Racquet clubs and travelling stringers ask us for a bench-top racquet stringing machine that works where there is no socket.
We plan to sell 1,000 a year, for indoor use, damp changing rooms included.

1. Pull a string to any set tension from 50 to 350 N. Mark the setting in pounds, the trade's unit, in steps of no more than 25 N.
2. Stop at the set pull and hold it without a hand on the machine. Letting go must take one hand and no more than 60 N.
3. Take in at least 150 mm of string in one pull, with no more than 60 N at the user's hand.
4. Handle strings of 0.7 to 1.4 mm, lying 10 to 11 mm apart in the racquet.
5. Hold a pulled string in the racquet while the next is drawn, anywhere along 250 mm of the string bed. Supply one such holder, with room for a second as an option.
6. Let the racquet turn right round, and steady it at any angle for knotting.
7. Take our existing pair of racquet stands, sold separately. Each is held by one M8 screw, 130 to 235 mm from the centre of rotation, and carries the string bed 163 mm above the face it stands on.
8. Let the owner check the pull at the bench.
9. Keep hand tools within reach, and small parts up to 250 mm long in closed storage that stays shut when the machine is carried.
10. Use no more than 1,250 x 650 mm of bench, with everything that moves, the racquet aside.
11. Weigh no more than 25 kg.
12. Cost no more than 450 euros to make, with 90,000 euros for tooling.

We weld, mill, turn and cut sheet ourselves. Regular suppliers cast, forge, extrude, mould plastics and rubber, cut gears, wind springs, harden, plate and paint.

# The design

**What the pull does to the machine**

I size everything for 400 N (90 lb), which leaves a margin over the 350 N asked. The stands put the string 163 mm above the table, and with the table's top at 348 mm the string runs 511 mm above the bench. The pull is a closed loop: table, column, bar, tensioner, string. It bends the machine but does not push it along the bench.

**Who supplies the pull**

Without a socket the choice is a falling weight or a hand drive with a lockout. A weight that takes in 150 mm during a quarter turn needs a drum of 95 mm radius. At 350 N that is 33 N m, so a 5 kg weight needs an arm of 0.68 m, and its pull changes with its angle. I choose a crank that moves the whole tensioner, and a spring that trips a brake at the set pull.

A screw of 5 mm pitch would need 30 turns for 150 mm. A rack and a 24-tooth pinion of module 1.5 move 113 mm a turn. The pitch radius is 18 mm and the crank 150 mm, so 350 N asks for 350 x 18 / 150 = 42 N at the hand, before friction. The shaft stands 299 mm up, so the handle passes about 50 mm above the base. A hand round it needs that much: with a sleeve 30 mm shorter, its knuckles would strike the tray's rim. The height costs some stability.

**A carriage on a flat bar**

The bar is 10 x 50 mm S355, welded to the column's sleeve, with a 39 mm step up to its straight part. At the weld the string's moment is 400 N x 289 mm = 116 N m, or 28 MPa in the bar. A flat bar gives two edges to run on and a side for the rack, and it is cut by laser. A die-cast carriage would be tidier, but its die would eat into the tooling money, so the carriage is a 6 mm steel plate with bought 608 bearings.

The pull acts 230 mm above the rack's pitch line and the bearings stand 88 mm apart, so the two loaded ones carry roughly 400 x 230 / 88 = 1,050 N each. Brass washers guide the carriage sideways. Its inner stop is a screw locked into the bar: if a plunger there were pulled out, the tensioner could run on toward the racquet and trap a hand. The crank's shaft runs in a sintered bush in front and a self-aligning bearing behind. The back plate has 9 mm holes on 8 mm bolts, so the shaft centres it before its nuts are tightened.

**Tripping at the set pull**

The string passes once round a free roller, which takes up the angle from the racquet, and then into the gripper. Both sit on a rocking arm. The string pulls 93 mm above the pivot and the main spring pushes 71 mm below it. The setting's 45 to 400 N is spread over 22.8 mm of block travel, so the spring needs 355 x 93 / 71 / 22.8 = 20.4 N/mm. Each 5 lb tick is then 1.4 mm from the next.

The brake lever hooks 0.8 mm behind a catch on the arm. The catch lifts about 30 mm from the pivot, so the brake trips after 1.5 degrees of the 4.5 that the arm can rock. That rock adds 1.9 mm to the spring's compression. The spring alone therefore trips at 33 to 390 N, and I estimate that friction adds some 4 per cent.

**A brake that grips where it stands**

A ratchet of 60 teeth on the crank could let the string back by 1.9 mm. A friction disc holds at any point. At 400 N the disc must hold 400 x 18 = 7.2 N m. With pads on both faces at 65 mm radius and a friction of 0.3, that takes 185 N.

The lever's hub is a brass nut on a three-start thread of 12 mm lead, so 6 degrees close the 0.2 mm gap. The nut presses on a spring-steel shoe between its pad, 15 mm away, and a post 30 mm away, so the pad gets two thirds of the force. The shoe does not turn with the lever. Only greased faces rub as the lever is worked loose, which keeps the release light.

**Gripping and clamping the string**

Two 8 degree wedge jaws roll on flat needle cages. The string drags them shut, which needs a friction of tan 8° = 0.14; diamond grit in the nickel supplies it. They close to 0.2 mm and open to 2.5 mm.

The string clamp has five 4.5 mm teeth at 10.5 mm pitch, so strings pass through 6 mm gaps. A cam lever shuts it past centre. Its base slides in a slot and swivels about a stud 63.5 mm beside the string, so 400 N tries to turn it with 25 N m. Linings of 22 mm mean radius above and below the track need 25,400 / (2 x 0.3 x 22) = 1.9 kN, and the pull along the slot raises it to √(1.9² + 0.67²) = 2.0 kN. A thrust ball bearing under the lock lever lets a hand reach that, with about 32 N at 52 mm if the thread's friction is 0.15.

**Table, column and base**

The turntable is an aluminium extrusion with two clamp tracks, one for the optional clamp, and two slots over tapped M8 plates for the stands. Its 25 mm pin carries 400 N x 215 mm = 86 N m at the upper bush, or 56 MPa. A wing knob presses a brass stud on the pin.

The base is extruded too; in steel it would weigh nearly three times as much and endanger the 25 kg. One section gives the deck, an open tool tray and two hollows for drawers. The column stands 50 mm behind the base's middle, which leaves room for the tray in front and the crank above it. That costs stability toward the back: with the rear feet under the base, about 31 N pushed backward at string height would tip the machine. Two steel outriggers on the deck therefore carry these feet on legs, 230 mm behind the column and no further back than the table swings. Now it takes 229 N x 237 / 511 = 106 N backward, and 229 x 153 / 511 = 69 N forward.

**Making a thousand a year**

- Plates, arm, disc and steel levers are laser-cut, then drilled or reamed where fits matter. No dies are needed.
- Base and turntable are sawn from extrusions. The table's slots are milled, so their ends are round.
- End caps, cover and drawer fronts are moulded in ABS, with draft and straight pulls; the wing knob and the lock lever are moulded over metal inserts.
- Pins, posts, studs and rods are turned.
- Bearings, bushes, needle cages, feet and screws are bought in catalogue sizes.
- Against damp, most steel is plated, painted or blackened and the aluminium base anodised. The disc is bare stainless steel, because its faces must rub.

**Putting it together**

Once the front feet are on, the stub is bolted to the deck from below, through holes in the base's floor. The outriggers, with the rear feet on their legs, are screwed down from above, and caps and drawers follow. Beside the column the outrigger's two deck screws end level with the top of the backing plate: they still need a washer each, or a long one presses on that plate before its head grips. The bar is welded to the sleeve and plated before the bushes and rack go on; then the column drops over the stub. The tensioner is built complete, run onto the bar from its outer end and kept there by a washer. The table, with its plates and shoe already inside, drops into the column. Clamp and calibrator come last.

**Against the brief**

1. Tension: range met by calculation, about 34 to 406 N with friction for the 50 to 350 asked, on a scale with a tick to each 5 lb (22 N) from 10 to 90 lb, and figures at 10, 30, 50, 70 and 90. Spread over the whole of the block's travel, the lowest tick would promise 45 - 34 = 11 N too much. The ticks therefore start 0.65 mm in, where (2.1 + 0.65) x 20.4 x 71 / 93 x 1.04 = 45 N, and stand 1.37 mm apart. The friction in that sum is assumed, so the marks are to be tested: the calibrator, once checked with weights, must read each 5 lb at its tick, or the tick moves.
2. Hold and release: to be tested. I estimate 20 to 35 N to free the lever, and 50 N if the grease is gone. Both rest on assumed friction.
3. Stroke met, 334 mm between stops against 150. Hand force is 42 N plus friction and the crank's weight, perhaps 53 N; to be tested.
4. Strings: met. The gripper spans 0.2 to 2.5 mm, and a knob sets the clamp for 0.6 to 1.6 mm. Strings 10 or 11 mm apart stray 0.75 mm from the middle of its outer gaps, which leaves 3 - 0.75 - 0.7 = 1.55 mm beside the thickest.
5. Clamp: 280 mm of slide for 250, met lengthwise. Across the bed it reaches only from the middle to its own side; for the other half it must be moved to the second track. This stays open: the buyer must say whether that will do, or a second clamp must be supplied. Its grip is to be tested.
6. Turning: met by calculation, with the tensioner wound out. The longest racquet that tennis allows, 737 mm, less half a head of some 170 mm, reaches 567 mm from the centre at string height. The roller moves out to 591 mm, which leaves 24 mm, and any half head over 737 - 591 = 146 mm clears; on a bar 140 mm shorter it would stop at 451 mm, in the handle's way. With the tensioner right out, the centre of mass still lies some 255 mm inside the outer feet, so 229 N x 255 mm = 58 N m hold the machine down. A hand that presses the crank with 60 N, 377 mm beyond those feet, makes 23 N m. The lock steadies the table with an estimated 8 N m; it will not hold a pull that passes well beside the column. Whether it steadies a knot is to be tested; if not, the lock must act at a larger radius.
7. Stands: met, slots from 130 to 235 mm and the string at 163 mm.
8. Checking: range met by a spring calibrator with a ring for each 5 lb from 10 to 90. The rings suit a spring of 13.5 N/mm, so each calibrator needs a check with weights.
9. Storage: room met, a tray and two latched drawers 300 mm long for parts of 250. The latches overlap their cap by 1.4 - 0.4 = 1 mm; whether they hold full drawers when carried is to be tested.
10. Bench: met, 1,206 x 560 mm of the 1,250 x 650 allowed, with the table and its open clamp swung round and the tensioner wound out: 280 mm of table swing and 926 mm from the column to the handle's far side. A drawer drawn out 240 mm and the outriggers stay within that.
11. Mass: met by calculation, 23.4 kg of 25.
12. Cost: not costed, neither the 450 euros nor the 90,000 for tooling; both need quotes before release. Laser-cut plates, two extrusions and catalogue bearings serve it.

Damp: to be tested; bare springs and fits masked from plating need oil.

A weak spot that stays open: the bearings will mark the unhardened bar's edges at full pull. It needs hardened strips to run on, which aren't in the model yet.

Stability: to be tested. The pushes of threading and knotting have to be measured against the 106 N backward and 69 N forward that tip the machine, and this holds up its release.

design.py (build123d, millimetres) builds the pieces and their assembly, and ends with product, the parts list, where each made piece names the folder of its shop programs. Its other words: bodies: what moves as one, the first standing still; joins: how the copies of a body hold; joints: a tree, each at 0 in the pose drawn; stops: copies that meet at the end of a range; couples: gears, screws, belts and cables; followers: pushed along until they touch; springs: their two ends; cables: drawn only; order: each copy with the way it comes from, and how far; show: about six seconds of the product at work; limbs: a latch, tab or flap that bends as part of its piece; yearly: how many are made in a year; spec: the ratings, loads, sizes and flows of such a product; turn: leaves its place by turning. Part 1 of 3:

FILE: design.py
"""Tabletop racquet stringing machine: hand crank, spring lockout, one string clamp, calibrator in the string."""

from math import acos, atan2, cos, degrees, hypot, pi, radians, sin, tan

from build123d import *


# Base. The column stands at x = 0, y = 0; side outlines are (distance from the base's middle, height).
BASE_X, BASE_L, BASE_Y = -63, 632, -50
FOOT_H, DECK_Z, DECK_T, BASE_WALL = 10, 82, 6, 3
FLOOR_Z = FOOT_H + BASE_WALL
BASE_SIDE = [(126, FOOT_H), (126, 21), (124, 24), (118, 69), (122, 71), (122, DECK_Z)]
BASE_LINING = [(115, FLOOR_Z), (115, 21), (120.5, 25), (114.6, 69), (114.6, DECK_Z + 1)]
TRAY_Y, TRAY_Z, PAD_T = -79, 60, 2
DECK_LINES = (-20, -42)
SPINE_Y = -60  # front wall of the rear hollow
PORT_U, PORT_Z, PORT_D = 113, 44, 3.4  # screw ports for the end caps
FOOT_U, FOOT_IN, RIB_U = 109.8, 35, 101.6  # feet, and the ribs that guide the drawers
OUTRIGGER, OUTRIGGER_X, OUTRIGGER_Y, LEG_D = (30, 245), (-46, 534), (12, 56, 230), 16  # width and length, places, and screws, the last of which holds a rear foot's leg
CAP_WALL, CAP_R, CAP_FACE, CAP_BOSS = 2.5, 11, 18.5, 13
CAP_ROWS = [(FOOT_H - 2, 127, 22, 1), (20, 127, 22, -0.4), (24, 125, CAP_FACE, -0.4), (68, 119.5, CAP_FACE, 0.4),  # height, half width, length, shift of the lining
            (71, 123, 21, 0.4), (79, 123, 21, -0.4), (DECK_Z + 1.5, 120, 18, -1)]
DRAWER_L, SHEET_T, FRONT_T = 300, 1.5, 3
SMALL_BAY, LARGE_BAY = (BASE_Y - RIB_U, TRAY_Y, 52), (SPINE_Y, BASE_Y + RIB_U, 66)  # y from, y to, top
LATCH_ROOT, LATCH_BARB, LATCH_RISE = -16, CAP_WALL + 0.3, 1.4  # drawer latch
DRAWER_SCREWS, DRAWER_PILOT = [(-22, 14), (22, 14)], 2.2

# Column and bar
SLEEVE_D, SLEEVE_H = 57, 220.5
STUB_D, STUB_H, STUB_PCD, PLATE_T = 40, 85, 24, 6
SET_SCREWS_Z, MORTISE = (20, 60), 3  # the bar is let into the sleeve
PIN_D, PIN_L, PIN_FLANGE_D, PIN_FLANGE_T, PIN_PCD = 25, 96, 60, 12, 46
COLUMN_BUSH, LOWER_BUSH_Z = (25, 32, 20, 39, 3.5), 126  # bore, outside, length, flange, its thickness
LOCK_Z, LOCK_L, LOCK_THREAD, WING_AT, WING_T = 254.5, 81, 24, (30, 64), 4.4
BAR_T, BAR_H, BAR_TOP, BAR_DROP, BAR_END, BAR_STRAIGHT = 10, 50, 286, 39, 825, (208, 246)
MODULE, TEETH, RACK_GAPS, RACK_W, RACK_H, RACK_Z = 1.5, 24, (-46, 53), 10, 16, 271.5
RACK_SCREWS_X = (345, 455, 565, 675, 785)
STOP_Z, TRAVEL_IN, END_STOP_T = 252, 120, 4  # travel stops

# Turntable
TABLE_Z, TABLE_H, TABLE_W, TABLE_L, TONGUE_W = 318, 30, 184, 514, 76
TABLE_SKIN, TABLE_WEB = 4, 3
WING_END, WING_TIP = 206, 171
TRACK_HALF, TRACK_W = 140, 20.5  # slots for the spigots of two clamp bases
STAND_SLOT, STAND_SLOT_W = (130, 235), 9  # slots for the M8 screws of racquet stands, which are not fitted
ACCESS_X, ACCESS_D, PLUG_L, PLUG_GRIP = 100, 25, 8, 0.3
NUT_PLATE_L, STAND_X = 90, 180  # the post plates slide between the nut plate and the caps
KEEPER_X, KEEPER_HOLE = 215, 8.4  # while no stand is fitted, an M8 screw from below holds each post plate down, clear of its cap

# String clamp
STRING_Z, STRING_D = 511, 1.3
POST_X, POST_D, POST_L, TANG_L, TANG_R = -12, 12, 116, 24, 1
CLAMP_BASE_R, CLAMP_BASE_H, BOSS_R, BOSS_H = 26, 23, 13, 36
STUD_HOLE, THRUST_D, THRUST_H, THRUST_BORE, THRUST_SEAT = 8.2, 24, 9, 10, 2.5  # a 51100 thrust bearing under the lock lever
SHOE_D, SHOE_T, LINING_BORE, LINING_T = 50, 10, 38, 2
SPIGOT_D, SPIGOT_L, DOG_W, DOG_L = 20, 7, 12, 4.5  # the clamp base turns its shoe
RING_Z, RING_BORE, RING_CORD = TANG_L - POST_L + 12, 9.5, 1.5  # an O-ring on the post keeps the clamp's height
TUBE_D, TUBE_L, TUBE_SEAT_D, TUBE_SEAT_L = 18, 60, 16, 28
HUB_D, HUB_H, INSERT_D, LOCK_REACH, LOCK_ANGLE = 24, 27, 17, 52, 62
COMB_Z, COMB_W, COMB_H, COMB_T, COMB_GAP = 460, 44, 60, 6, 1.2
TOOTH_W, TOOTH_H, TOOTH_PITCH = 4.5, 12, 10.5
DRAW_Z, POST_SCREW, POST_DOWELS, DOWEL_HOLE = 36, (0, 12), [(0, 4.5), (0, 19.5)], 3.97
GUIDE_PINS, GUIDE_HOLE, HEEL_SCREWS = [(-15, 42), (15, 42)], 2.97, [(-16, 6), (16, 6)]
DRAW_THREAD, GAP_KNOB = 13, (22, 9)
CAM_R, CAM_THROW, CAM_OVER, CAM_OPEN, CAM_END, CAM_FLAT, CAM_W, CAM_FORK = 5.5, 1.8, 8, 75, 98, 5.4, 12, (6.4, 6)

# Tensioner: (x, z) from the crank's axis; y from the middle of the bar
CRANK_X, CRANK_Z = 547, 299
CRANK_D, CRANK_R, CRANK_ANGLE, CRANK_BEND, CRANK_Y = 12, 150, -56, 16, (27, -83, -116)
HANDLE_D, HANDLE_L, HANDLE_SKIRT, HANDLE_BEARING = 30, 50, 14, (0.2, 29.8)
FRAME_Y, FRAME_LEFT, FRAME_RIGHT, FRAME_BOTTOM = -7.5, -50, 64, -89
FRAME_TOP = [(FRAME_RIGHT, 93), (FRAME_LEFT, 119)]
EAR_BLEND = 15  # root of the ear that carries the arm's pivot
ROLLERS_X, BEARING_R, ROLLER_HOLE, GUIDE_D, SPACER_L, BAR_PLAY = (-38, 50), 11, 9, 27, 12, 0.25
CRANK_BUSH, WAVE_T, WAVE_FREE, WAVE_GAP, BACKLASH, PINION_PIN = (CRANK_D, 18, 8, 24, 3), 0.3, 1.1, 0.8, 0.12, 4
BACK_T, BACK_H, BACK_SEAT_D, BACK_SEAT_L, BACK_LIP_D = 8, 34, 21.98, 6, 19  # the back bearing is pressed in against a lip
SPHERE_D, SPHERE_OUTER, SPHERE_INNER = 18, (22, 7), (CRANK_D, 10)  # GE 12 C spherical plain bearing, ISO 12240-1: each ring's seat and width
DISC_D, DISC_T, HUB_BAR, HUB_SCREW_R = 140, 3, (84, 20), 24
DRIVE_BUSH_D, DISC_FLOAT = 9, (1, 0.5)  # the disc lies on the rear pad, and floats back and forward on two bushes as that wears
COVER_BOTTOM, COVER_H, COVER_WALL, SKIRT_R, DOME_R, DOME_H = 12, 28, 2.5, 78, 48, 38.5
COVER_BOSSES = [(2, 76), (50, 86)]
BRAKE, BRAKE_NUT_D, BRAKE_NUT_T, BRAKE_SEAT_D, BRAKE_STUD_L, BRAKE_KEY = (-25, 76), 28, 9, 22, 24.5, 6.05
BRAKE_D, BRAKE_LEAD, BRAKE_PITCH, FLANK, TIP_GAP, THREAD_PLAY = 16, 12, 4, 15, 0.25, 0.12  # Tr 16 x 12 (P4), ISO 2904, greased
FRONT_PAD_T, REAR_PAD_T, BRAKE_PAD, BRAKE_PAD_R = 2, 6, (10, 24), 65
BRAKE_SHOE_T, BRAKE_SHOE_W, BRAKE_SHOE_TAIL, BRAKE_SHOE_REACH, BRAKE_SHOE_GAP = 3, 36, 13, 30, 1.2  # it carries the front pad, behind the lever
NOSE_R, NOSE_L, CUP_D, CUP_BORE, CUP_ANGLE = 19, 2.5, 21, 17.4, 120  # the brake nut's ball nose, and its greased cup in the shoe
SHOE_POST_D, SHOE_POST_SEAT, SHOE_POST_TIP, SHOE_POST_HOLE = 10, 6, 5, 6.4
LEVER_W, LEVER_T, LEVER_R, LEVER_HUB_D, LEVER_LEAN = 6, 5, 82, 36, 4
LEVER_SWING, LEVER_WORN = (-3, 6), 50  # new pads bite at 6 degrees, which keeps the lever's blow light; the notch leaves room for wear
LUG, HOOK_HOLE, ANCHOR, OVERLAP = (6, 26), 3, (56, 71), 0.8  # lever spring and catch
PIVOT, ARM_T = (-56, 119), 5
PIVOT_BUSH_D, ARM_PLAY, ARM_STOP, STOP_HOLE_D, ROCK = 12, 0.4, (-39, 90), 12.6, 4.5
ARM_SCREWS = [(-68, 132), (-80, 145)]
SPRING_Z, SPRING_FREE, SEAT_X, PRELOAD, SET, SET_RANGE = 48, 66, -33, 0.2, 14.2, 22.8  # 45 to 400 N (10 to 90 lb), set to 60 lb
SPRING_CUP, SPRING_TONGUE = (27.5, 2), (9.6, 7.8)  # the main spring's seats: a recess in the block nut, and half the arm's tongue at root and tip
BLOCK_T, BLOCK_W, BLOCK_H, BRACKET_X, BRACKET_W, BRACKET_H = 12, 36, 30, 50, 32, 36
SCALE_W, SCALE_H, SCALE_T, SCALE_SCREWS = 30, 14, 1, [(-18, 9), (-4, 9)]
KNOB_D, KNOB_L = 27, 34
HEAD, HEAD_TILT, GRIPPER_L, GRIPPER_W, GRIPPER_MITRE = (-96, 213), 12, 84, 32, 10  # head sizes are (u along it, v up)
CHANNEL_U, CHANNEL_DEPTH, STRING_V, STRING_SLOT, WEDGE = (9, 75), 12.2, -6, (3, 6.7), 8
JAW_U, JAW_L, JAW_W, JAW_H, JAW_TRAVEL = 17, 48, 3, 9.8, (-4, 4.5)  # the jaws close to 0.2 and open to 2.5
JAW_POCKET, JAW_BEVEL, THUMB_PIN = (3.7, 14), (1.6, 60), (28, 3.4)
CAGE_L, CAGE_H, NEEDLE_D, RACE_L, RACE_T, RECESS_L = 32, 10, 2, 39.5, 1, 44  # FF 2010 flat needle cages
LID_T, LID_SCREWS = 2, [(8, 11), (79.5, 11)]
HEAD_SCREWS, LATCH_SCREWS = [(22, -25), (74, -25)], [(44, -25), (65, -25)]
LATCH_U, LATCH_V, LATCH_T = (38, 94.5), (-36, -19), 20
LATCH_HOLE = 4.3  # ISO 273 fine for M4, which keeps the catch near its place
CATCH_U, CATCH_PIVOT, CATCH_T, CATCH_SLOT, CALIBRATE_V, CATCH_SEAT = (77.5, 85), (81.25, -24.5), 5, (72, 88.5), -31, 62
ROLLER, ROLLER_D, ROLLER_WAIST, ROLLER_L = (-149, 200), 42, 23, 29.6

# Calibrator
BARREL_X, BARREL_D, BARREL_L, ROD_OUT, ROD_D, PLUG_BOSS = 188, 28, 119, 30, 8, (11, 12)
BARREL_END, GAUGE_FITTED, GAUGE_STROKE, PLUG_DEPTH = 4, 88, 29, 19
GAUGE_PRELOAD, GAUGE_POUND = 2, 0.33  # the spring gives 13.5 N/mm, so 0.33 mm to the pound
EYE_D, EYE_SINK = 2.5, 4.5

PITCH = {3: 0.5, 4: 0.7, 5: 0.8, 6: 1, 8: 1.25, 10: 1.5}
UP, DOWN = (Align.CENTER, Align.CENTER, Align.MIN), (Align.CENTER, Align.CENTER, Align.MAX)
CUT = Mode.SUBTRACT


def polar(r, angle, about=(0, 0)):
    return about[0] + r * cos(radians(angle)), about[1] + r * sin(radians(angle))


def turn(point, angle, about=(0, 0)):
    dx, dy = point[0] - about[0], point[1] - about[1]
    return polar(hypot(dx, dy), degrees(atan2(dy, dx)) + angle, about)


def on_head(u, v):
    return turn((HEAD[0] + u, HEAD[1] + v), -HEAD_TILT, HEAD)


def on_lever(across, along, swing=0):
    return turn((BRAKE[0] + across, BRAKE[1] + along), LEVER_LEAN - swing, BRAKE)


def on_ramp(along, out):
    """From the front end of a gripper jaw's back."""
    return turn((JAW_U + along, STRING_D / 2 + JAW_W + out), WEDGE, (JAW_U, STRING_D / 2 + JAW_W))


def both_sides(side):
    return side + [(-u, *rest) for u, *rest in side[::-1]]


MORTISE_Z, MORTISE_W = BAR_TOP - BAR_DROP - BAR_H / 2 - DECK_Z, BAR_T + 0.4
TABLE_TOP = TABLE_Z + TABLE_H
TUBE_Z = TABLE_TOP + LINING_T + BOSS_H
TRACK_Y = (TONGUE_W / 2 + TABLE_W / 2 - TABLE_WEB) / 2
COMB_BACK, CLAMP_REACH = COMB_GAP / 2 + COMB_T, hypot(POST_X, TRACK_Y)
CAM_SHUT = CAM_R + CAM_THROW * cos(radians(CAM_OVER))
POST_PLATE = (NUT_PLATE_L / 2 - STAND_SLOT[0], TABLE_L / 2 - PLUG_L - STAND_SLOT[1])  # its ends, from its thread
STUB_SCREWS = [polar(STUB_PCD / 2, a) for a in (60, 180, 300)]
PIN_SCREWS = [polar(PIN_PCD / 2, a) for a in (45, 135, 225, 315)]
FEET = [(x, BASE_Y - FOOT_U) for x in (BASE_X + FOOT_IN, BASE_X + BASE_L - FOOT_IN)]
LEGS = [(x, OUTRIGGER_Y[-1]) for x in OUTRIGGER_X]  # the rear feet stand under these
PITCH_R, RACK_PITCH = MODULE * TEETH / 2, MODULE * pi
ROLLERS = [(x, z - CRANK_Z) for z in (BAR_TOP + BEARING_R + 0.03, BAR_TOP - BAR_H - BEARING_R - BAR_PLAY) for x in ROLLERS_X]
FRAME_FRONT, BACK_Y = FRAME_Y - PLATE_T, SPACER_L - FRAME_Y
SPHERE_Y = BACK_Y + BACK_SEAT_L - SPHERE_OUTER[1] / 2
PINION_BACK, PINION_FACE, PINION_HUB = SPHERE_INNER[1] / 2 - SPHERE_Y, -BAR_T / 2 - 1, -FRAME_Y - CRANK_BUSH[4] - WAVE_GAP
PINION_PIN_Y = 1.5 * PINION_PIN - PINION_HUB  # the cross pin stands 1.5 diameters from the hub's end
DISC_Y, NOSE_GAP = FRAME_FRONT - REAR_PAD_T, BRAKE_LEAD * LEVER_SWING[1] / 360
BRAKE_ANGLE, BRAKE_SHOE_Y = degrees(atan2(BRAKE[1], BRAKE[0])), DISC_Y - DISC_T - FRONT_PAD_T
SHOE_POST, NUT_Y = polar(BRAKE_SHOE_REACH, BRAKE_ANGLE, BRAKE), BRAKE_SHOE_Y - BRAKE_SHOE_T - BRAKE_SHOE_GAP
NOSE_Z = (NOSE_R - CUP_D / 2 * cos(radians(CUP_ANGLE / 2))) / sin(radians(CUP_ANGLE / 2)) + NOSE_GAP - BRAKE_SHOE_GAP  # the ball's centre
LEVER_Y = NUT_Y - LEVER_T / 2
THREAD_R, THREAD_H = (BRAKE_D - BRAKE_PITCH / 2) / 2, BRAKE_PITCH / 4 + TIP_GAP  # pitch radius, and from there to a groove's root
BRAKE_NUT_BORE, STUD_GROOVE_Z, NUT_GROOVE_Z = BRAKE_D - BRAKE_PITCH, 0, NUT_Y - FRAME_FRONT + BRAKE_PITCH / 2
ARM_Y = GRIPPER_W / 2 - ARM_T
SPRING_Y = ARM_Y + ARM_T / 2
SPRING_X, SPRING_FITTED = SEAT_X + 3, SPRING_FREE - PRELOAD - SET
BLOCK_X = SPRING_X + SPRING_FITTED
COLLAR_X, ROD_STOP_X = BLOCK_X + BLOCK_T + SET, BLOCK_X + SET - SET_RANGE - 1.5
KNOB_X = BRACKET_X + BLOCK_T + 0.2
ROD_END_X = KNOB_X + 16
BRACKET_SCREWS = [(BRACKET_X + BLOCK_T / 2, SPRING_Z + dz) for dz in (-11.5, 11.5)]
STOP_X, TRAVEL_OUT = CRANK_X - TRAVEL_IN + FRAME_LEFT - 3, BAR_END - CRANK_X - FRAME_RIGHT
SCALE_Z = SPRING_Z + BLOCK_H / 2 + 0.5
HOOK = on_lever(*LUG)
LEVER_SPRING_L = hypot(ANCHOR[0] - HOOK[0], ANCHOR[1] - HOOK[1]) - HOOK_HOLE / 2 - 2.5
JAW_SEAT, CAGE_RUN = JAW_L - JAW_POCKET[1], (RECESS_L - CAGE_L) / 2 - 0.2
SHOE_DROP = 2  # until its stud stands on the floor of the track
JAW_SPRING_L = CHANNEL_U[1] - JAW_U - JAW_SEAT
ALL_LID_SCREWS = [(u, side * y) for side in (-1, 1) for u, y in LID_SCREWS]


# Features that many pieces share


def step(d, z0, z1, mode=Mode.ADD):
    """A round on the z axis."""
    with Locations((0, 0, (z0 + z1) / 2)):
        Cylinder(d / 2, abs(z1 - z0), mode=mode)


def ease(part, size, *rims):
    """Chamfers the rims given as (diameter, height)."""
    circles = part.edges().filter_by(GeomType.CIRCLE)
    chamfer([e for e in circles for d, z in rims if abs(e.radius - d / 2) < 1e-3 and (e.arc_center - Vector(0, 0, z)).length < 1e-3], size)


def holes(d, points, face=Plane.XY, depth=None):
    """Holes into a face, through if no depth is given."""
    with Locations(face), Locations(*points):
        if depth:
            Cylinder(d / 2, depth, align=DOWN, mode=CUT)
        else:
            Hole(d / 2)


def tapped(d, points, face, depth):
    """Blind threads, drilled two pitches deeper."""
    holes(d, points, face, depth)
    holes(round(d - PITCH[d], 1), points, face, depth + 2 * PITCH[d])


def eye(d, z):
    """A hole for the string across a round, countersunk so that it doesn't cut."""
    with Locations(*[Pos(0, side * d / 2, z) * Rot(-90 * side, 0, 0) for side in (-1, 1)]):
        CounterSinkHole(EYE_D / 2, EYE_SINK / 2, d / 2, counter_sink_angle=90)


def outline(points, radius=0):
    """A polygon, its corners rounded by radius or by a third number of their own."""
    with BuildSketch() as sketch:
        with BuildLine():
            Polyline([p[:2] for p in points], close=True)
        make_face()
        for x, y, *own in points:
            if r := (own or [radius])[0]:
                fillet(sketch.vertices().sort_by_distance((x, y, 0))[0], r)
    return sketch.sketch


def ring(outside, bore, length):
    with BuildPart() as part:
        step(outside, 0, length)
        Hole(bore / 2)
    return part.part


# Base


def base_section():
    """Seen along the base, about its middle."""
    tray, spine, lip = TRAY_Y - BASE_Y, SPINE_Y - BASE_Y, BASE_LINING[-1][0]
    rooms = [[(-130, FLOOR_Z), (tray, FLOOR_Z), (tray, TRAY_Z - BASE_WALL), (-130, TRAY_Z - BASE_WALL)],
             [(-130, TRAY_Z), (tray, TRAY_Z), (tray, DECK_Z + 1), (-130, DECK_Z + 1)],
             [(tray + BASE_WALL, FLOOR_Z), (spine - BASE_WALL, FLOOR_Z), (spine - BASE_WALL, DECK_Z - DECK_T), (tray + BASE_WALL, DECK_Z - DECK_T)],
             [(spine, FLOOR_Z), (130, FLOOR_Z), (130, DECK_Z - DECK_T), (spine, DECK_Z - DECK_T)]]
    hollows = [outline(room) & outline(both_sides(BASE_LINING)) for room in rooms]
    with BuildSketch() as section:
        add(outline(both_sides(BASE_SIDE)))
        fillet(section.vertices().group_by(Axis.Y)[-1], 4)
        fillet(section.vertices().group_by(Axis.Y)[0], 2)
        add(hollows, mode=CUT)
        with Locations(*[(y - BASE_Y, DECK_Z + 0.4) for y in DECK_LINES]):
            Circle(1.2, mode=CUT)
        for side in (-1, 1):
            with Locations((side * (RIB_U + BASE_WALL / 2), FLOOR_Z + 3)):
                Rectangle(BASE_WALL, 8)
            with Locations(Location((side * PORT_U, PORT_Z), 90 - side * 90)):
                Circle(PORT_D / 2 + 2.8)
                Rectangle(lip - PORT_U + 4.5, 6, align=(Align.MIN, Align.CENTER))
                Circle(PORT_D / 2, mode=CUT)
                Rectangle(6, 1.7, align=(Align.MAX, Align.CENTER), mode=CUT)
    return section.sketch

def make_base():
    section = base_section()
    with BuildPart() as base:
        extrude(Plane.YZ.offset(BASE_X) * Pos(BASE_Y, 0) * section, BASE_L, dir=(1, 0, 0))
        holes(9, STUB_SCREWS, Plane.XY.offset(DECK_Z), DECK_T + 1)
        holes(6, [(x, y) for x in OUTRIGGER_X for y in OUTRIGGER_Y[:2]], Plane.XY.offset(DECK_Z), DECK_T + 1)  # tapped
        holes(15, STUB_SCREWS, Plane.XY.offset(FLOOR_Z + 1), BASE_WALL + 1)  # reach the stub's screws
        holes(6.6, FEET, Plane.XY.offset(FLOOR_Z + 1), BASE_WALL + 1)
    return base.part


def make_tray_pad():
    with BuildPart() as pad:
        with BuildSketch():
            RectangleRounded(BASE_L - 2, TRAY_Y - BASE_Y + BASE_LINING[-1][0] - 1, 2)
        extrude(amount=PAD_T)
    return pad.part


def make_outrigger():
    """Lies on the deck and reaches back over a rear foot's leg"""
    width, length = OUTRIGGER
    with BuildPart() as outrigger:
        with BuildSketch():
            with Locations((0, length / 2)):
                RectangleRounded(width, length, 6)
        extrude(amount=PLATE_T)
        holes(6.6, [(0, y) for y in OUTRIGGER_Y])
    return outrigger.part


def make_outrigger_leg():
    height = DECK_Z - FOOT_H
    with BuildPart() as leg:
        step(LEG_D, 0, height)
        ease(leg, 0.5, (LEG_D, 0), (LEG_D, height))
        tapped(6, [(0, 0)], Plane.XY.rotated((180, 0, 0)), 19)
        tapped(6, [(0, 0)], Plane.XY.offset(height), 8)
    return leg.part


def cap_body(inset):
    """An end cap's outer form, less inset all round: across x, up y, outward z."""
    rows = [(z + lift * inset, u - inset, out - inset) for z, u, out, lift in CAP_ROWS]
    plan = lambda u, out: outline([(u, 0), (u - 0.02 * out, out, CAP_R - inset), (0.02 * out - u, out, CAP_R - inset), (-u, 0)])
    plans = [Plane.XZ.offset(-z) * plan(u, out) for z, u, out in rows]
    low, high = rows[0][0] + 0.1, rows[-1][0] - 0.1
    draft = Plane.YZ * outline([(low, -1), (high, -1), (high - 0.5, 25), (low + 0.5, 25)])
    with BuildPart() as body:
        loft(plans, ruled=True)
        extrude(draft, 130, both=True, mode=Mode.INTERSECT)
    return body.part

def make_end_cap():
    outside, room = cap_body(0), cap_body(CAP_WALL)
    with BuildPart() as bosses:
        with Locations((-PORT_U, PORT_Z), (PORT_U, PORT_Z)):
            Cone(CAP_BOSS / 2, CAP_BOSS / 2 + 0.4, 20, align=UP)
        with BuildSketch():
            with GridLocations(2 * PORT_U + CAP_BOSS, 0, 2, 1), Locations((0, PORT_Z)):
                Rectangle(CAP_BOSS, 8)
        extrude(amount=20, taper=-1)
    room -= bosses.part
    with BuildPart() as cap:
        add(outside)
        add(room, mode=CUT)
        with Locations((-PORT_U, PORT_Z, CAP_WALL), (PORT_U, PORT_Z, CAP_WALL)):
            Cone(4.3, 4.7, 20, align=UP, mode=CUT)
            Hole(2.3, CAP_WALL)
    return cap.part


def make_drawer_cap():
    blank = make_end_cap()
    with BuildPart() as cap:
        add(blank)
        with BuildSketch(Plane.XY.offset(10)):
            for y0, y1, top in (SMALL_BAY, LARGE_BAY):
                with Locations(((y0 + y1) / 2 - BASE_Y, FLOOR_Z - 0.4)):
                    Rectangle(y1 - y0 - 0.4, top - FLOOR_Z + 0.4, align=(Align.CENTER, Align.MIN))
        extrude(amount=14, taper=-1, mode=CUT)
    return cap.part


def drawer_size(bay):
    return bay[1] - bay[0] - 1.4, bay[2] - FLOOR_Z - 9


def drawer(bay):
    """A folded tray, its front end at x = 0"""
    (width, height), bend = drawer_size(bay), 2 * SHEET_T
    trough = lambda a, b: outline([(a, height), (a, 0, bend), (b, 0, bend), (b, height), (b - SHEET_T, height), (b - SHEET_T, SHEET_T, SHEET_T), (a + SHEET_T, SHEET_T, SHEET_T), (a + SHEET_T, height)])
    sides, ends = Plane.YZ.offset(-DRAWER_L / 2) * trough(-width / 2, width / 2), Plane.XZ * trough(-DRAWER_L, 0)
    with BuildPart() as tray:
        extrude(sides, DRAWER_L / 2 - bend, both=True)
        extrude(ends, width / 2 - bend, both=True)
        holes(DRAWER_PILOT, DRAWER_SCREWS, Plane.YZ, 2 * SHEET_T)
    return tray.part


def front_outline(bay):
    half, top = (bay[1] - bay[0]) / 2, bay[2] - FLOOR_Z - 0.4
    return outline(both_sides([(half - 1, 0.6), (half - 1, 12), (half + 2, 12), (half + 2, top)]), 1)


def drawer_front(bay):
    """Across x, up y, outward z. Its top edge is a spring latch with a barb behind the cap's wall"""
    plate, top = front_outline(bay), bay[2] - FLOOR_Z - 0.4
    gap = outline([(LATCH_ROOT, top - 6), (16.5, top - 6), (16.5, top + 1), (14, top + 1), (14, top - 3), (LATCH_ROOT, top - 3)])
    section = lambda z, inset, low, high: Plane.XY.offset(z) * outline([(inset, top + low), (14 - inset, top + low), (14 - inset, top + high), (inset, top + high)])
    finger = [section(-LATCH_BARB, 0.1, -2.9, 0.1), section(0, 0, -3, 0)]
    barb = [section(-LATCH_BARB - 4, 0.2, -2.8, -0.6), section(-LATCH_BARB, 0.1, -2.9, LATCH_RISE)]
    button = [section(FRONT_T, 0, -3, 0), section(FRONT_T + 7, 0.2, -2.8, -0.2)]
    with BuildPart() as front:
        extrude(plate - gap, FRONT_T, dir=(0, 0, 1))
        for pair in (finger, barb, button):
            loft(pair)
        with BuildSketch(Plane.XY.offset(FRONT_T)):
            with Locations((0, top - 14)):
                RectangleRounded(30, 2.4, 1)
        extrude(amount=7, taper=1.5)  # finger pull
        holes(3.2, DRAWER_SCREWS)
    return front.part


def make_small_drawer():
    return drawer(SMALL_BAY)


def make_large_drawer():
    return drawer(LARGE_BAY)


def make_small_drawer_front():
    return drawer_front(SMALL_BAY)


def make_large_drawer_front():
    return drawer_front(LARGE_BAY)


# Column and bar


def make_backing_plate():
    with BuildPart() as plate:
        with BuildSketch():
            RectangleRounded(100, 110, 6)
        extrude(amount=PLATE_T)
        holes(9, STUB_SCREWS)
    return plate.part


def make_stub():
    with BuildPart() as stub:
        step(STUB_D - 0.1, 0, STUB_H)
        ease(stub, 1, (STUB_D - 0.1, STUB_H), (STUB_D - 0.1, 0))
        tapped(8, [(x, -y) for x, y in STUB_SCREWS], Plane.XY.rotated((180, 0, 0)), 18)
    return stub.part


def make_sleeve():
    with BuildPart() as sleeve:
        step(SLEEVE_D, 0, SLEEVE_H)
        step(COLUMN_BUSH[1], 0, SLEEVE_H, CUT)
        step(STUB_D, 0, LOWER_BUSH_Z, CUT)
        ease(sleeve, 0.8, (SLEEVE_D, 0), (SLEEVE_D, SLEEVE_H), (STUB_D, 0), (COLUMN_BUSH[1], SLEEVE_H))
        holes(8, [(0, LOCK_Z - DECK_Z)], Plane.YZ, SLEEVE_D)
        holes(8, [(0, z) for z in SET_SCREWS_Z], Plane.XZ, SLEEVE_D)
        with BuildSketch(Plane.YZ.offset(SLEEVE_D / 2)):
            with Locations((0, MORTISE_Z)):
                SlotCenterToCenter(BAR_H, MORTISE_W, rotation=90)
        extrude(amount=-MORTISE, mode=CUT)
    return sleeve.part


def bar_outline():
    root, low, bottom = SLEEVE_D / 2 - MORTISE, BAR_TOP - BAR_DROP, BAR_TOP - BAR_H
    return outline([(root, low - BAR_H), (200, low - BAR_H, 15), (BAR_STRAIGHT[1], bottom, 8), (BAR_END, bottom), (BAR_END, BAR_TOP), (BAR_STRAIGHT[0], BAR_TOP, 3), (202, low, 30), (root, low)])


def make_bar():
    side = bar_outline()
    with BuildPart() as bar:
        extrude(side, BAR_T, dir=(0, 0, 1))
        tapped(4, [(x, -RACK_Z) for x in RACK_SCREWS_X], Plane.XY.rotated((180, 0, 0)), 7.1)  # from behind
        holes(6, [(STOP_X, STOP_Z)])  # tapped for the inner stop
        tapped(6, [(BAR_TOP - BAR_H / 2, BAR_T / 2)], Plane.YZ.offset(BAR_END), 14)
    return bar.part


def make_end_stop():
    return ring(25, 6.6, END_STOP_T)


def make_rack():
    """Its pitch line is the x axis, with a gap at the origin"""
    flank, first, last = tan(radians(20)), *RACK_GAPS
    gap = outline(both_sides([(RACK_PITCH / 4 - 1.25 * MODULE * flank, -1.25 * MODULE), (RACK_PITCH / 4 + 2 * MODULE * flank, 2 * MODULE)]))
    with BuildPart() as rack:
        with BuildSketch():
            with Locations(((first - 0.5) * RACK_PITCH, MODULE)):
                Rectangle((last - first + 1) * RACK_PITCH, RACK_H, align=(Align.MIN, Align.MAX))
            with Locations(*[(k * RACK_PITCH, 0) for k in range(first, last + 1)]):
                add(gap, mode=CUT)
        extrude(amount=RACK_W)
        holes(4.5, [(x - CRANK_X, RACK_Z - CRANK_Z + PITCH_R) for x in RACK_SCREWS_X])
    return rack.part


def make_lock_stud():
    """Its tip is at z = 0; knurled under the knob."""
    with BuildPart() as stud:
        step(8, 0, LOCK_L)
        ease(stud, 1, (8, 0), (8, LOCK_L))
    return stud.part


def make_wing_knob():
    near, far = WING_AT
    wings = Plane.XZ * outline(both_sides([(5, near + 2), (33, near + 15, 8), (37, far + 4, 4), (13, far - 1, 10), (5, far - 1)]))
    hub = Plane.XZ * outline([(0, near - 0.4), (7, near + 0.3), (8, near + 6), (8, far - 0.4), (0, far + 0.4)])
    with BuildPart() as knob:
        revolve(hub, Axis.Z)
        extrude(wings, WING_T / 2, both=True)
        Hole(4)
    return knob.part


# Turntable


def make_turntable_pin():
    with BuildPart() as pin:
        step(PIN_FLANGE_D, 0, PIN_FLANGE_T)
        step(PIN_D - 0.04, -PIN_L, 0)
        ease(pin, 1, (PIN_D - 0.04, -PIN_L), (PIN_FLANGE_D, 0), (PIN_FLANGE_D, PIN_FLANGE_T))
        holes(6.6, PIN_SCREWS)
        holes(11, PIN_SCREWS, Plane.XY.offset(6.5), 6.5)
    return pin.part


def make_nut_plate():
    with BuildPart() as plate:
        with BuildSketch():
            RectangleRounded(NUT_PLATE_L, TONGUE_W - 2 * TABLE_WEB - 2, 5)
        extrude(amount=PLATE_T)
        holes(6, PIN_SCREWS)
    return plate.part


def make_post_plate():
    """Takes the M8 screw of a racquet stand; its length keeps the thread under the slot"""
    with BuildPart() as plate:
        with BuildSketch():
            with Locations((sum(POST_PLATE) / 2, 0)):
                RectangleRounded(POST_PLATE[1] - POST_PLATE[0], TONGUE_W - 2 * TABLE_WEB - 0.5, 5)
        extrude(amount=PLATE_T)
        holes(8, [(0, 0)])
    return plate.part


WING_ROOM, ROOM_H = (TABLE_W - TONGUE_W) / 2 - TABLE_WEB, TABLE_H - 2 * TABLE_SKIN
WING_SKEW = (WING_END - WING_TIP) / ((TABLE_W - TONGUE_W) / 2)


def table_section():
    with BuildSketch() as section:
        with Locations((0, TABLE_H / 2)):
            RectangleRounded(TABLE_W, TABLE_H, 2)
            Rectangle(TONGUE_W - 2 * TABLE_WEB, ROOM_H, mode=CUT)
        with Locations((-TRACK_Y, TABLE_H / 2), (TRACK_Y, TABLE_H / 2)):
            Rectangle(WING_ROOM, ROOM_H, mode=CUT)
        with Locations((-TABLE_W / 2, 14), (TABLE_W / 2, 14)):
            RectangleRounded(2, 10, 0.9, mode=CUT)  # flute along each edge
    return section.sketch


def make_turntable():
    section, corner = table_section(), outline([(TABLE_L, TONGUE_W / 2), (WING_END, TONGUE_W / 2, 6.5), (WING_TIP - 5 * WING_SKEW, TABLE_W / 2 + 5), (TABLE_L, TABLE_W / 2 + 5)])
    with BuildPart() as table:
        extrude(Plane.YZ * section, TABLE_L / 2, both=True)
        with BuildSketch():
            add(corner)
            mirror(about=Plane.XZ)
            mirror(about=Plane.YZ)
        extrude(amount=TABLE_H, mode=CUT)
        with BuildSketch(Plane.XY.offset(TABLE_H)):
            with Locations((0, -TRACK_Y), (0, TRACK_Y)):
                SlotCenterToCenter(2 * TRACK_HALF, TRACK_W)
            with GridLocations(sum(STAND_SLOT), 0, 2, 1):
                SlotCenterToCenter(STAND_SLOT[1] - STAND_SLOT[0], STAND_SLOT_W)
        extrude(amount=-TABLE_SKIN, mode=CUT)
        under = Plane.XY.offset(TABLE_SKIN)
        holes(ACCESS_D, [(x, y) for x in (-ACCESS_X, ACCESS_X) for y in (-TRACK_Y, TRACK_Y)], under, TABLE_SKIN)
        holes(ACCESS_D, [(-STAND_X, 0), (STAND_X, 0)], under, TABLE_SKIN)  # a finger lifts the post plate
        holes(KEEPER_HOLE, [(-KEEPER_X, 0), (KEEPER_X, 0)], under, TABLE_SKIN)
        holes(6.6, PIN_SCREWS, under, TABLE_SKIN)
    return table.part


def table_cap(lid, room, skew):
    """A lid (x from, x to), slanting by skew, on a soft plug that is pushed along -z into a room of that width. It pulls out again to let a shoe or plate in."""
    rim = lambda x0, x1, h, z: Face(Wire.make_polygon([(x, y, z - skew * x) for x, y in ((x0, -h / 2), (x1, -h / 2), (x1, h / 2), (x0, h / 2))]))
    plug = lambda grow, z, left=-room / 2: rim(left - grow, room / 2 + grow, ROOM_H + 2 * grow, z)
    under_lid = max(lid[0] - 1, -room / 2)
    with BuildPart() as cap:
        loft([rim(*lid, TABLE_H, 0), rim(lid[0] + 0.2, lid[1] - 0.2, TABLE_H - 0.4, 2.8)])
        loft([plug(-0.1, -PLUG_L), plug(PLUG_GRIP, 0)])
        loft([plug(-2, -PLUG_L, under_lid), plug(-2.2, 0, under_lid)], mode=CUT)
    return cap.part


def make_tongue_cap():
    return table_cap((-TONGUE_W / 2, TONGUE_W / 2), TONGUE_W - 2 * TABLE_WEB, 0)


def make_wing_cap():
    return table_cap((-WING_ROOM / 2 + 3, WING_ROOM / 2 + TABLE_WEB), WING_ROOM, WING_SKEW)


# String clamp


def make_shoe():
    """Turns with the clamp base, so that both sides of the track hold it"""
    with BuildPart() as shoe:
        step(SHOE_D, 0, SHOE_T)
        with BuildSketch(Plane.XY.offset(SHOE_T)):
            RectangleRounded(SPIGOT_D + 3, DOG_W, 2.6)
        extrude(amount=-DOG_L, mode=CUT)
        Hole(4)
    return shoe.part


def make_clamp_lining():
    """Puts the lock's friction at the rims of base and shoe."""
    return ring(SHOE_D, LINING_BORE, LINING_T)


def make_clamp_base():
    """The lock stud is the z axis; the post stands on +x."""
    lean = degrees(acos((CLAMP_BASE_R - BOSS_R) / CLAMP_REACH))
    web = outline([polar(CLAMP_BASE_R, lean), polar(CLAMP_BASE_R, -lean), polar(BOSS_R, -lean, (CLAMP_REACH, 0)), polar(BOSS_R, lean, (CLAMP_REACH, 0))])
    with BuildPart() as base:
        step(2 * CLAMP_BASE_R, 0, CLAMP_BASE_H)
        extrude(web, CLAMP_BASE_H, dir=(0, 0, 1))
        with Locations((CLAMP_REACH, 0)):
            step(2 * BOSS_R, 0, BOSS_H)
            Hole(TUBE_SEAT_D / 2)
        step(SPIGOT_D, -SPIGOT_L, 0)
        with BuildSketch(Plane.XY.offset(-SPIGOT_L)):
            Circle(SPIGOT_D / 2)
            Rectangle(SPIGOT_D, DOG_W - 0.05, mode=Mode.INTERSECT)
        extrude(amount=-DOG_L)
        Hole(STUD_HOLE / 2)
        step(THRUST_D, CLAMP_BASE_H - THRUST_H, CLAMP_BASE_H, CUT)
        step(THRUST_D + 1, CLAMP_BASE_H - THRUST_H + THRUST_SEAT, CLAMP_BASE_H, CUT)  # only the bearing's lower washer is seated
    return base.part


def make_clamp_tube():
    with BuildPart() as tube:
        step(TUBE_D, 0, TUBE_L)
        step(TUBE_SEAT_D + 0.05, -TUBE_SEAT_L, 0)
        Hole(POST_D / 2 + 0.1)
        ease(tube, 0.5, (TUBE_D, TUBE_L), (TUBE_SEAT_D + 0.05, -TUBE_SEAT_L))
        ease(tube, 0.8, (POST_D + 0.2, TUBE_L))  # leads the O-ring in
    return tube.part


def make_lever_insert():
    """Tapped M8 and greased, knurled under the lever; its spigot centres the thrust bearing"""
    with BuildPart() as insert:
        step(INSERT_D, 0, HUB_H + 2)
        step(THRUST_BORE - 0.04, -THRUST_SEAT, 0)
        ease(insert, 0.4, (INSERT_D, 0), (INSERT_D, HUB_H + 2))
        Hole(4)
    return insert.part


def make_lock_lever():
    hub = Plane.XZ * outline([(INSERT_D / 2, 1), (HUB_D / 2, 1.3), (HUB_D / 2, HUB_H + 0.5, 2), (INSERT_D / 2, HUB_H + 1)])
    wing = Plane.XZ * outline([(10, 5), (LOCK_REACH - 1, 3, 12), (LOCK_REACH, 33, 7), (10, 25)])
    with BuildPart() as lever:
        revolve(hub, Axis.Z)
        extrude(wing, WING_T / 2, both=True)
    return lever.part


def make_clamp_post():
    """Its axis crosses the string, so the pull can't twist it. The fixed jaw starts at z = 0, on the flat of its tang."""
    flat = Plane.YZ * outline([(COMB_GAP / 2, TANG_L + 1), (COMB_GAP / 2, -TANG_R, TANG_R), (POST_D, -TANG_R), (POST_D, TANG_L + 1)])
    with BuildPart() as post:
        step(POST_D, TANG_L - POST_L, TANG_L)
        ease(post, 0.8, (POST_D, TANG_L - POST_L))
        step(POST_D, RING_Z - 1, RING_Z + 1, CUT)
        step(RING_BORE + 0.3, RING_Z - 1, RING_Z + 1)
        extrude(flat, POST_D, both=True, mode=CUT)
        holes(DOWEL_HOLE, POST_DOWELS, Plane.XZ)
        holes(4, [POST_SCREW], Plane.XZ)
    return post.part


def comb():
    """A jaw with five teeth; its face z = 0 has diamond grit in its nickel, drawn smooth"""
    root, half = COMB_H - TOOTH_H, 2 * TOOTH_PITCH + TOOTH_W / 2
    side = outline(both_sides([(COMB_W / 2, 0, 2), (COMB_W / 2, root - 8), (half, root - 6), (half, root)]))
    tooth = outline([(-TOOTH_W / 2, root), (TOOTH_W / 2, root), (TOOTH_W / 2, COMB_H - 3), (0, COMB_H + 1, 1.2), (-TOOTH_W / 2, COMB_H - 3)])
    with BuildPart() as jaw:
        with BuildSketch():
            add(side)
            with GridLocations(TOOTH_PITCH, 0, 5, 1):
                add(tooth)
        extrude(amount=COMB_T, dir=(0, 0, 1))
        holes(6.3, [(0, DRAW_Z)])
        holes(10.5, [(0, DRAW_Z)], Plane.XY.offset(3), 3)  # spring seat
    return jaw.part


def make_fixed_jaw():
    blank = comb()
    with BuildPart() as jaw:
        add(blank)
        holes(GUIDE_HOLE, GUIDE_PINS)
        holes(4, HEEL_SCREWS)
        holes(DOWEL_HOLE, POST_DOWELS)
        holes(4.5, [POST_SCREW])
    return jaw.part


def make_moving_jaw():
    blank = comb()
    with BuildPart() as jaw:
        add(blank)
        holes(3.2, GUIDE_PINS)
        with BuildSketch():
            RectangleRounded(POST_D + 1, 2 * TANG_L + 2, 2)  # clears the post's tang
        extrude(amount=COMB_T, mode=CUT)
    return jaw.part


def make_cam_lever():
    """About its pin, the jaw on +x: shut, it lies past centre with its heel on the post; open, it rests on its flat, below the strings."""
    heel = CAM_SHUT + COMB_BACK - POST_D / 2
    handle = outline([(-CAM_R, 8), (-CAM_R, -3), (-3, -22, 20), (-5, -46, 2), (0.5, -46, 2), (3, -32), (heel, -28), (heel, -19), (4, -15), (4, 8)])
    with BuildPart() as lever:
        with BuildSketch() as side:
            add(handle)
            with Locations(polar(CAM_THROW, CAM_OVER)):
                Circle(CAM_R)
            with Locations(Location(polar(CAM_FLAT, CAM_OPEN), CAM_OPEN)):
                Rectangle(CAM_R, 4 * CAM_R, align=(Align.MIN, Align.CENTER), mode=CUT)
            fillet(side.vertices().sort_by(Axis.Y)[-1], 1)
        extrude(amount=CAM_W, dir=(0, 0, 1))
        with Locations((0, -CAM_FORK[1], CAM_W / 2)):
            Box(30, 20, CAM_FORK[0], align=(Align.CENTER, Align.MIN, Align.CENTER), mode=CUT)
        Hole(1.5)
    return lever.part


def make_draw_bolt():
    """Its cross hole is at z = 0, its M6 thread at the far end"""
    with BuildPart() as bolt:
        step(6, -4.5, 30)
        ease(bolt, 0.7, (6, -4.5), (6, 30))
        holes(3.1, [(0, 0)], Plane.YZ)
    return bolt.part


def make_gap_knob():  # knurled
    d, length = GAP_KNOB
    with BuildPart() as knob:
        step(d, 0, length)
        ease(knob, 1, (d, 0), (d, length))
        Hole(3)
    return knob.part

# Tensioner: carriage and drive


def make_frame_plate():
    left, tab = FRAME_LEFT, FRAME_LEFT + 12
    side = outline([(left, FRAME_BOTTOM - 16, 3), (tab, FRAME_BOTTOM - 16, 3), (tab, FRAME_BOTTOM, 3), (FRAME_RIGHT, FRAME_BOTTOM, 5), (*FRAME_TOP[0], 3),
                    (-45, 118, EAR_BLEND), (-50, 131, 6), (-70, 127, 9), (left, 92, 10)])
    with BuildPart() as plate:
        extrude(side, PLATE_T, dir=(0, 0, 1))
        holes(CRANK_BUSH[1], [(0, 0)])
        holes(8, ROLLERS)  # tapped: the roller bolts stand fast before the disc covers their heads
        holes(6.1, [PIVOT, ARM_STOP, BRAKE])
        holes(SHOE_POST_SEAT, [SHOE_POST])
        holes(6.6, BRACKET_SCREWS)
        holes(4.5, COVER_BOSSES)
        holes(5, [ANCHOR])
        holes(3, [(COLLAR_X + x, SCALE_Z + z) for x, z in SCALE_SCREWS])
    return plate.part

def make_back_plate():
    """It floats on its two bolts until the crank has centred its bearing; the nuts are tightened while the crank is turned"""
    with BuildPart() as plate:
        with BuildSketch():
            with Locations((sum(ROLLERS_X) / 2, 0)):
                RectangleRounded(ROLLERS_X[1] - ROLLERS_X[0] + 24, BACK_H, 6)
        extrude(amount=BACK_T)
        holes(BACK_LIP_D, [(0, 0)])
        holes(BACK_SEAT_D, [(0, 0)], Plane.XY.offset(BACK_T), BACK_SEAT_L)
        holes(ROLLER_HOLE, ROLLERS[:2])
    return plate.part


def make_guide_washer():
    """Its boss holds a 608 bearing's inner ring, its rim runs beside the bar"""
    with BuildPart() as washer:
        step(GUIDE_D, 0, -FRAME_Y - BAR_T / 2 - BAR_PLAY)
        step(12, 0, -FRAME_Y - 3.5)
        Hole(4.1)
    return washer.part


def make_spacer():
    return ring(14, 8.2, SPACER_L)


def make_crank():
    """The shaft is the z axis and the arm points along +x; z is the distance in front of the bar."""
    back, arm, end = (-y for y in CRANK_Y)
    with BuildPart() as crank:
        with BuildLine() as path:
            FilletPolyline((0, 0, back), (0, 0, arm), (CRANK_R, 0, arm), (CRANK_R, 0, end), radius=CRANK_BEND)
        with BuildSketch(Plane.XY.offset(back)):
            Circle(CRANK_D / 2)
        sweep(path=path.line)
        holes(PINION_PIN, [(0, 0)], Plane(origin=(0, 0, -PINION_PIN_Y), z_dir=(*polar(1, 90 - CRANK_ANGLE), 0)))
        tapped(6, [(CRANK_R, 0)], Plane.XY.offset(end), 13)
    return crank.part


def make_hub_bar():
    with BuildPart() as bar:
        with BuildSketch():
            SlotOverall(*HUB_BAR)
        extrude(amount=PLATE_T)
        Hole(CRANK_D / 2 + 0.05)
        holes(6, [(-HUB_SCREW_R, 0), (HUB_SCREW_R, 0)])
    return bar.part


def make_brake_disc():
    with BuildPart() as disc:
        step(DISC_D, 0, DISC_T)
        Hole(CRANK_D / 2 + 0.4)
        holes(DRIVE_BUSH_D + 0.5, [(-HUB_SCREW_R, 0), (HUB_SCREW_R, 0)])
    return disc.part


def make_drive_bush():
    return ring(DRIVE_BUSH_D, 6.1, DISC_T + sum(DISC_FLOAT))


def make_pinion():
    """z is the distance in front of the bar"""
    base, root, tip = PITCH_R * cos(radians(20)), PITCH_R - 1.25 * MODULE, PITCH_R + MODULE
    involute = lambda r: degrees(tan(acos(base / r)) - acos(base / r))
    half = lambda r: degrees((RACK_PITCH / 2 - BACKLASH) / 2 / PITCH_R) + involute(PITCH_R) - involute(r)
    radii = [base + (tip - base) * k / 5 for k in range(6)]
    with BuildSketch() as tooth:
        with BuildLine():
            flank = Spline([polar(r, half(r)) for r in radii])
            Polyline(flank @ 0, polar(root - 1, half(base)), polar(root - 1, -half(base)), polar(base, -half(base)))
            Spline([polar(r, -half(r)) for r in radii])
            ThreePointArc(flank @ 1, (tip, 0), polar(tip, -half(tip)))
        make_face()
    with BuildPart() as pinion:
        with BuildSketch(Plane.XY.offset(PINION_BACK)):
            Circle(root)
            with PolarLocations(0, TEETH):
                add(tooth.sketch)
        extrude(amount=PINION_FACE - PINION_BACK)
        step(20, PINION_FACE, PINION_HUB)
        Hole(CRANK_D / 2 + 0.01)
        holes(PINION_PIN, [(0, -PINION_PIN_Y)], Plane.XZ)
    return pinion.part


def make_handle():
    """z = 0 is the end of the crank."""
    near, far = -HANDLE_SKIRT, HANDLE_L - HANDLE_SKIRT
    side = Plane.XZ * outline([(0, near), (HANDLE_D / 2, near, 4), (HANDLE_D / 2, far, 7), (0, far)])
    with BuildPart() as handle:
        revolve(side, Axis.Z)
        Hole(4.1)
        step(CRANK_D + 2, near, HANDLE_BEARING[0], CUT)
        step(14, HANDLE_BEARING[1], far, CUT)
    return handle.part


def cover_body(inset):
    """The cover's outer form, less inset all round; z = 0 is its rim on the frame plate."""
    (right, low), (left, high) = FRAME_TOP
    side = outline([(left + inset, 0), (right - inset, 0), (right - inset, low - 0.8 * inset, 6 - inset), (left + inset, high - 1.3 * inset, 6 - inset)])
    dome = Plane.XZ * outline([(0, 0), (SKIRT_R - inset, 0), (SKIRT_R - inset - 0.7, COVER_H - 2 - 0.7 * inset), (DOME_R - 0.2 * inset, DOME_H - inset), (0, DOME_H - inset)])
    mouth = Plane.YZ * outline([(COVER_BOTTOM, 0), (COVER_BOTTOM + 1, 40), (-SKIRT_R - 1, 40), (-SKIRT_R - 1, 0)])
    with BuildPart() as body:
        extrude(side, COVER_H - inset, dir=(0, 0, 1), taper=1.5)
        fillet(body.edges().group_by(Axis.Z)[-1], 3.5 - inset)
        revolve(dome, Axis.Z)
        extrude(mouth, SKIRT_R + 1, both=True, mode=CUT)
    return body.part


def lever_notch():
    """Its left end stops the brake lever; its right end leaves room for the pads to wear."""
    left, right = on_lever(-LEVER_W / 2, 39, LEVER_SWING[0])[0], on_lever(LEVER_W / 2, 46, LEVER_WORN)[0]
    side = Plane.XZ.offset(-95) * outline([(left - 0.3, -1), (right + 0.3, -1), (right, FRAME_FRONT - LEVER_Y + 4), (left + 0.1, FRAME_FRONT - LEVER_Y + 4)])
    return extrude(side, 25, dir=(0, 1, 0))


def make_cover():
    outside, room, notch = cover_body(0), cover_body(COVER_WALL), lever_notch()
    with BuildPart() as cover:
        add(outside)
        add([room, notch], mode=CUT)
        with Locations(*COVER_BOSSES):
            Cone(4.2, 4.6, COVER_H - 1, align=UP)
            Cone(1.75, 1.5, COVER_H - COVER_WALL, align=UP, mode=CUT)
        holes(8, [BRAKE])  # reaches the brake stud
    return cover.part


# Tensioner: brake


def brake_grooves(way, z):
    """The three starts of the brake's thread, sunk inward (-1) or outward (1); one groove crosses +x at z."""
    half = lambda depth: (BRAKE_PITCH + THREAD_PLAY) / 4 - depth * tan(radians(FLANK))
    side = Plane.XZ * outline([(THREAD_R + way * depth, up * half(depth)) for depth, up in ((THREAD_H, -1), (THREAD_H, 1), (-THREAD_H, 1), (-THREAD_H, -1))])
    groove = sweep(side, Helix(BRAKE_LEAD, BRAKE_LEAD, THREAD_R), is_frenet=True)
    return [Pos(0, 0, z % BRAKE_PITCH + k * BRAKE_PITCH) * groove for k in range(-4, 7)]


def brake_stud_blank():
    """With a socket for a 6 mm key in front and an M6 lock bolt behind."""
    with BuildPart() as stud:
        step(BRAKE_D, 0, BRAKE_STUD_L)
        ease(stud, 1.3, (BRAKE_D, BRAKE_STUD_L))
        step(6, 0, 12, CUT)
        Hole(2.5)
        step(6, BRAKE_STUD_L - 7, BRAKE_STUD_L, CUT)
        with BuildSketch(Plane.XY.offset(BRAKE_STUD_L)):
            RegularPolygon(BRAKE_KEY / 2, 6, major_radius=False)
        extrude(amount=-5, mode=CUT)
    return stud.part


def make_brake_stud():
    blank, grooves = brake_stud_blank(), brake_grooves(-1, STUD_GROOVE_Z)
    with BuildPart() as stud:
        add(blank)
        for groove in grooves:
            add(groove, mode=CUT)
    return stud.part


def brake_nut_blank():
    """The lever starts at z = 0; the ball nose behind it presses on the brake shoe."""
    with BuildPart() as nut:
        step(BRAKE_SEAT_D + 0.05, -NOSE_L, LEVER_T)
        with Locations((0, 0, NOSE_Z)):
            Sphere(NOSE_R, mode=Mode.INTERSECT)
        step(BRAKE_NUT_D, LEVER_T, BRAKE_NUT_T)
        ease(nut, 0.5, (BRAKE_NUT_D, BRAKE_NUT_T))
        Hole(BRAKE_NUT_BORE / 2)
    return nut.part


def make_brake_nut():
    blank, grooves = brake_nut_blank(), brake_grooves(1, NUT_GROOVE_Z)
    with BuildPart() as nut:
        add(blank)
        for groove in grooves:
            add(groove, mode=CUT)
    return nut.part


def make_brake_lever():
    """One plate from the hub to the tip, which is ground to length from the bore."""
    arm = outline(both_sides([(LEVER_W, 0), (LEVER_W / 2, 34), (LEVER_W / 2, LEVER_R)]))
    with BuildPart() as lever:
        with BuildSketch() as side:
            Circle(LEVER_HUB_D / 2)
            add(arm)
            fillet(side.vertices().filter_by_position(Axis.Y, 10, 20), 1.5)
            with Locations(LUG):
                Circle(4)  # takes the spring's hook
        extrude(amount=LEVER_T, dir=(0, 0, 1))
        Hole(BRAKE_SEAT_D / 2)
        holes(HOOK_HOLE, [LUG])
    return lever.part


def make_brake_shoe():
    """About the brake stud. Its tail rests on a post, so the pad under its foot doesn't turn with the lever"""
    foot, tail = BRAKE_PAD_R - BRAKE_PAD[0] / 2 - hypot(*BRAKE), BRAKE_SHOE_TAIL / 2
    side = outline(both_sides([(BRAKE_PAD[1] / 2, foot, 2), (BRAKE_SHOE_W / 2, 2, 15), (tail, 17, 10), (tail, BRAKE_SHOE_REACH + tail, 6)]))
    with BuildPart() as shoe:
        extrude(side, BRAKE_SHOE_T, dir=(0, 0, 1))
        with Locations((0, 0, BRAKE_SHOE_T)):
            CounterSinkHole(CUP_BORE / 2, CUP_D / 2, counter_sink_angle=CUP_ANGLE)
        holes(SHOE_POST_HOLE, [(0, BRAKE_SHOE_REACH)])
    return shoe.part
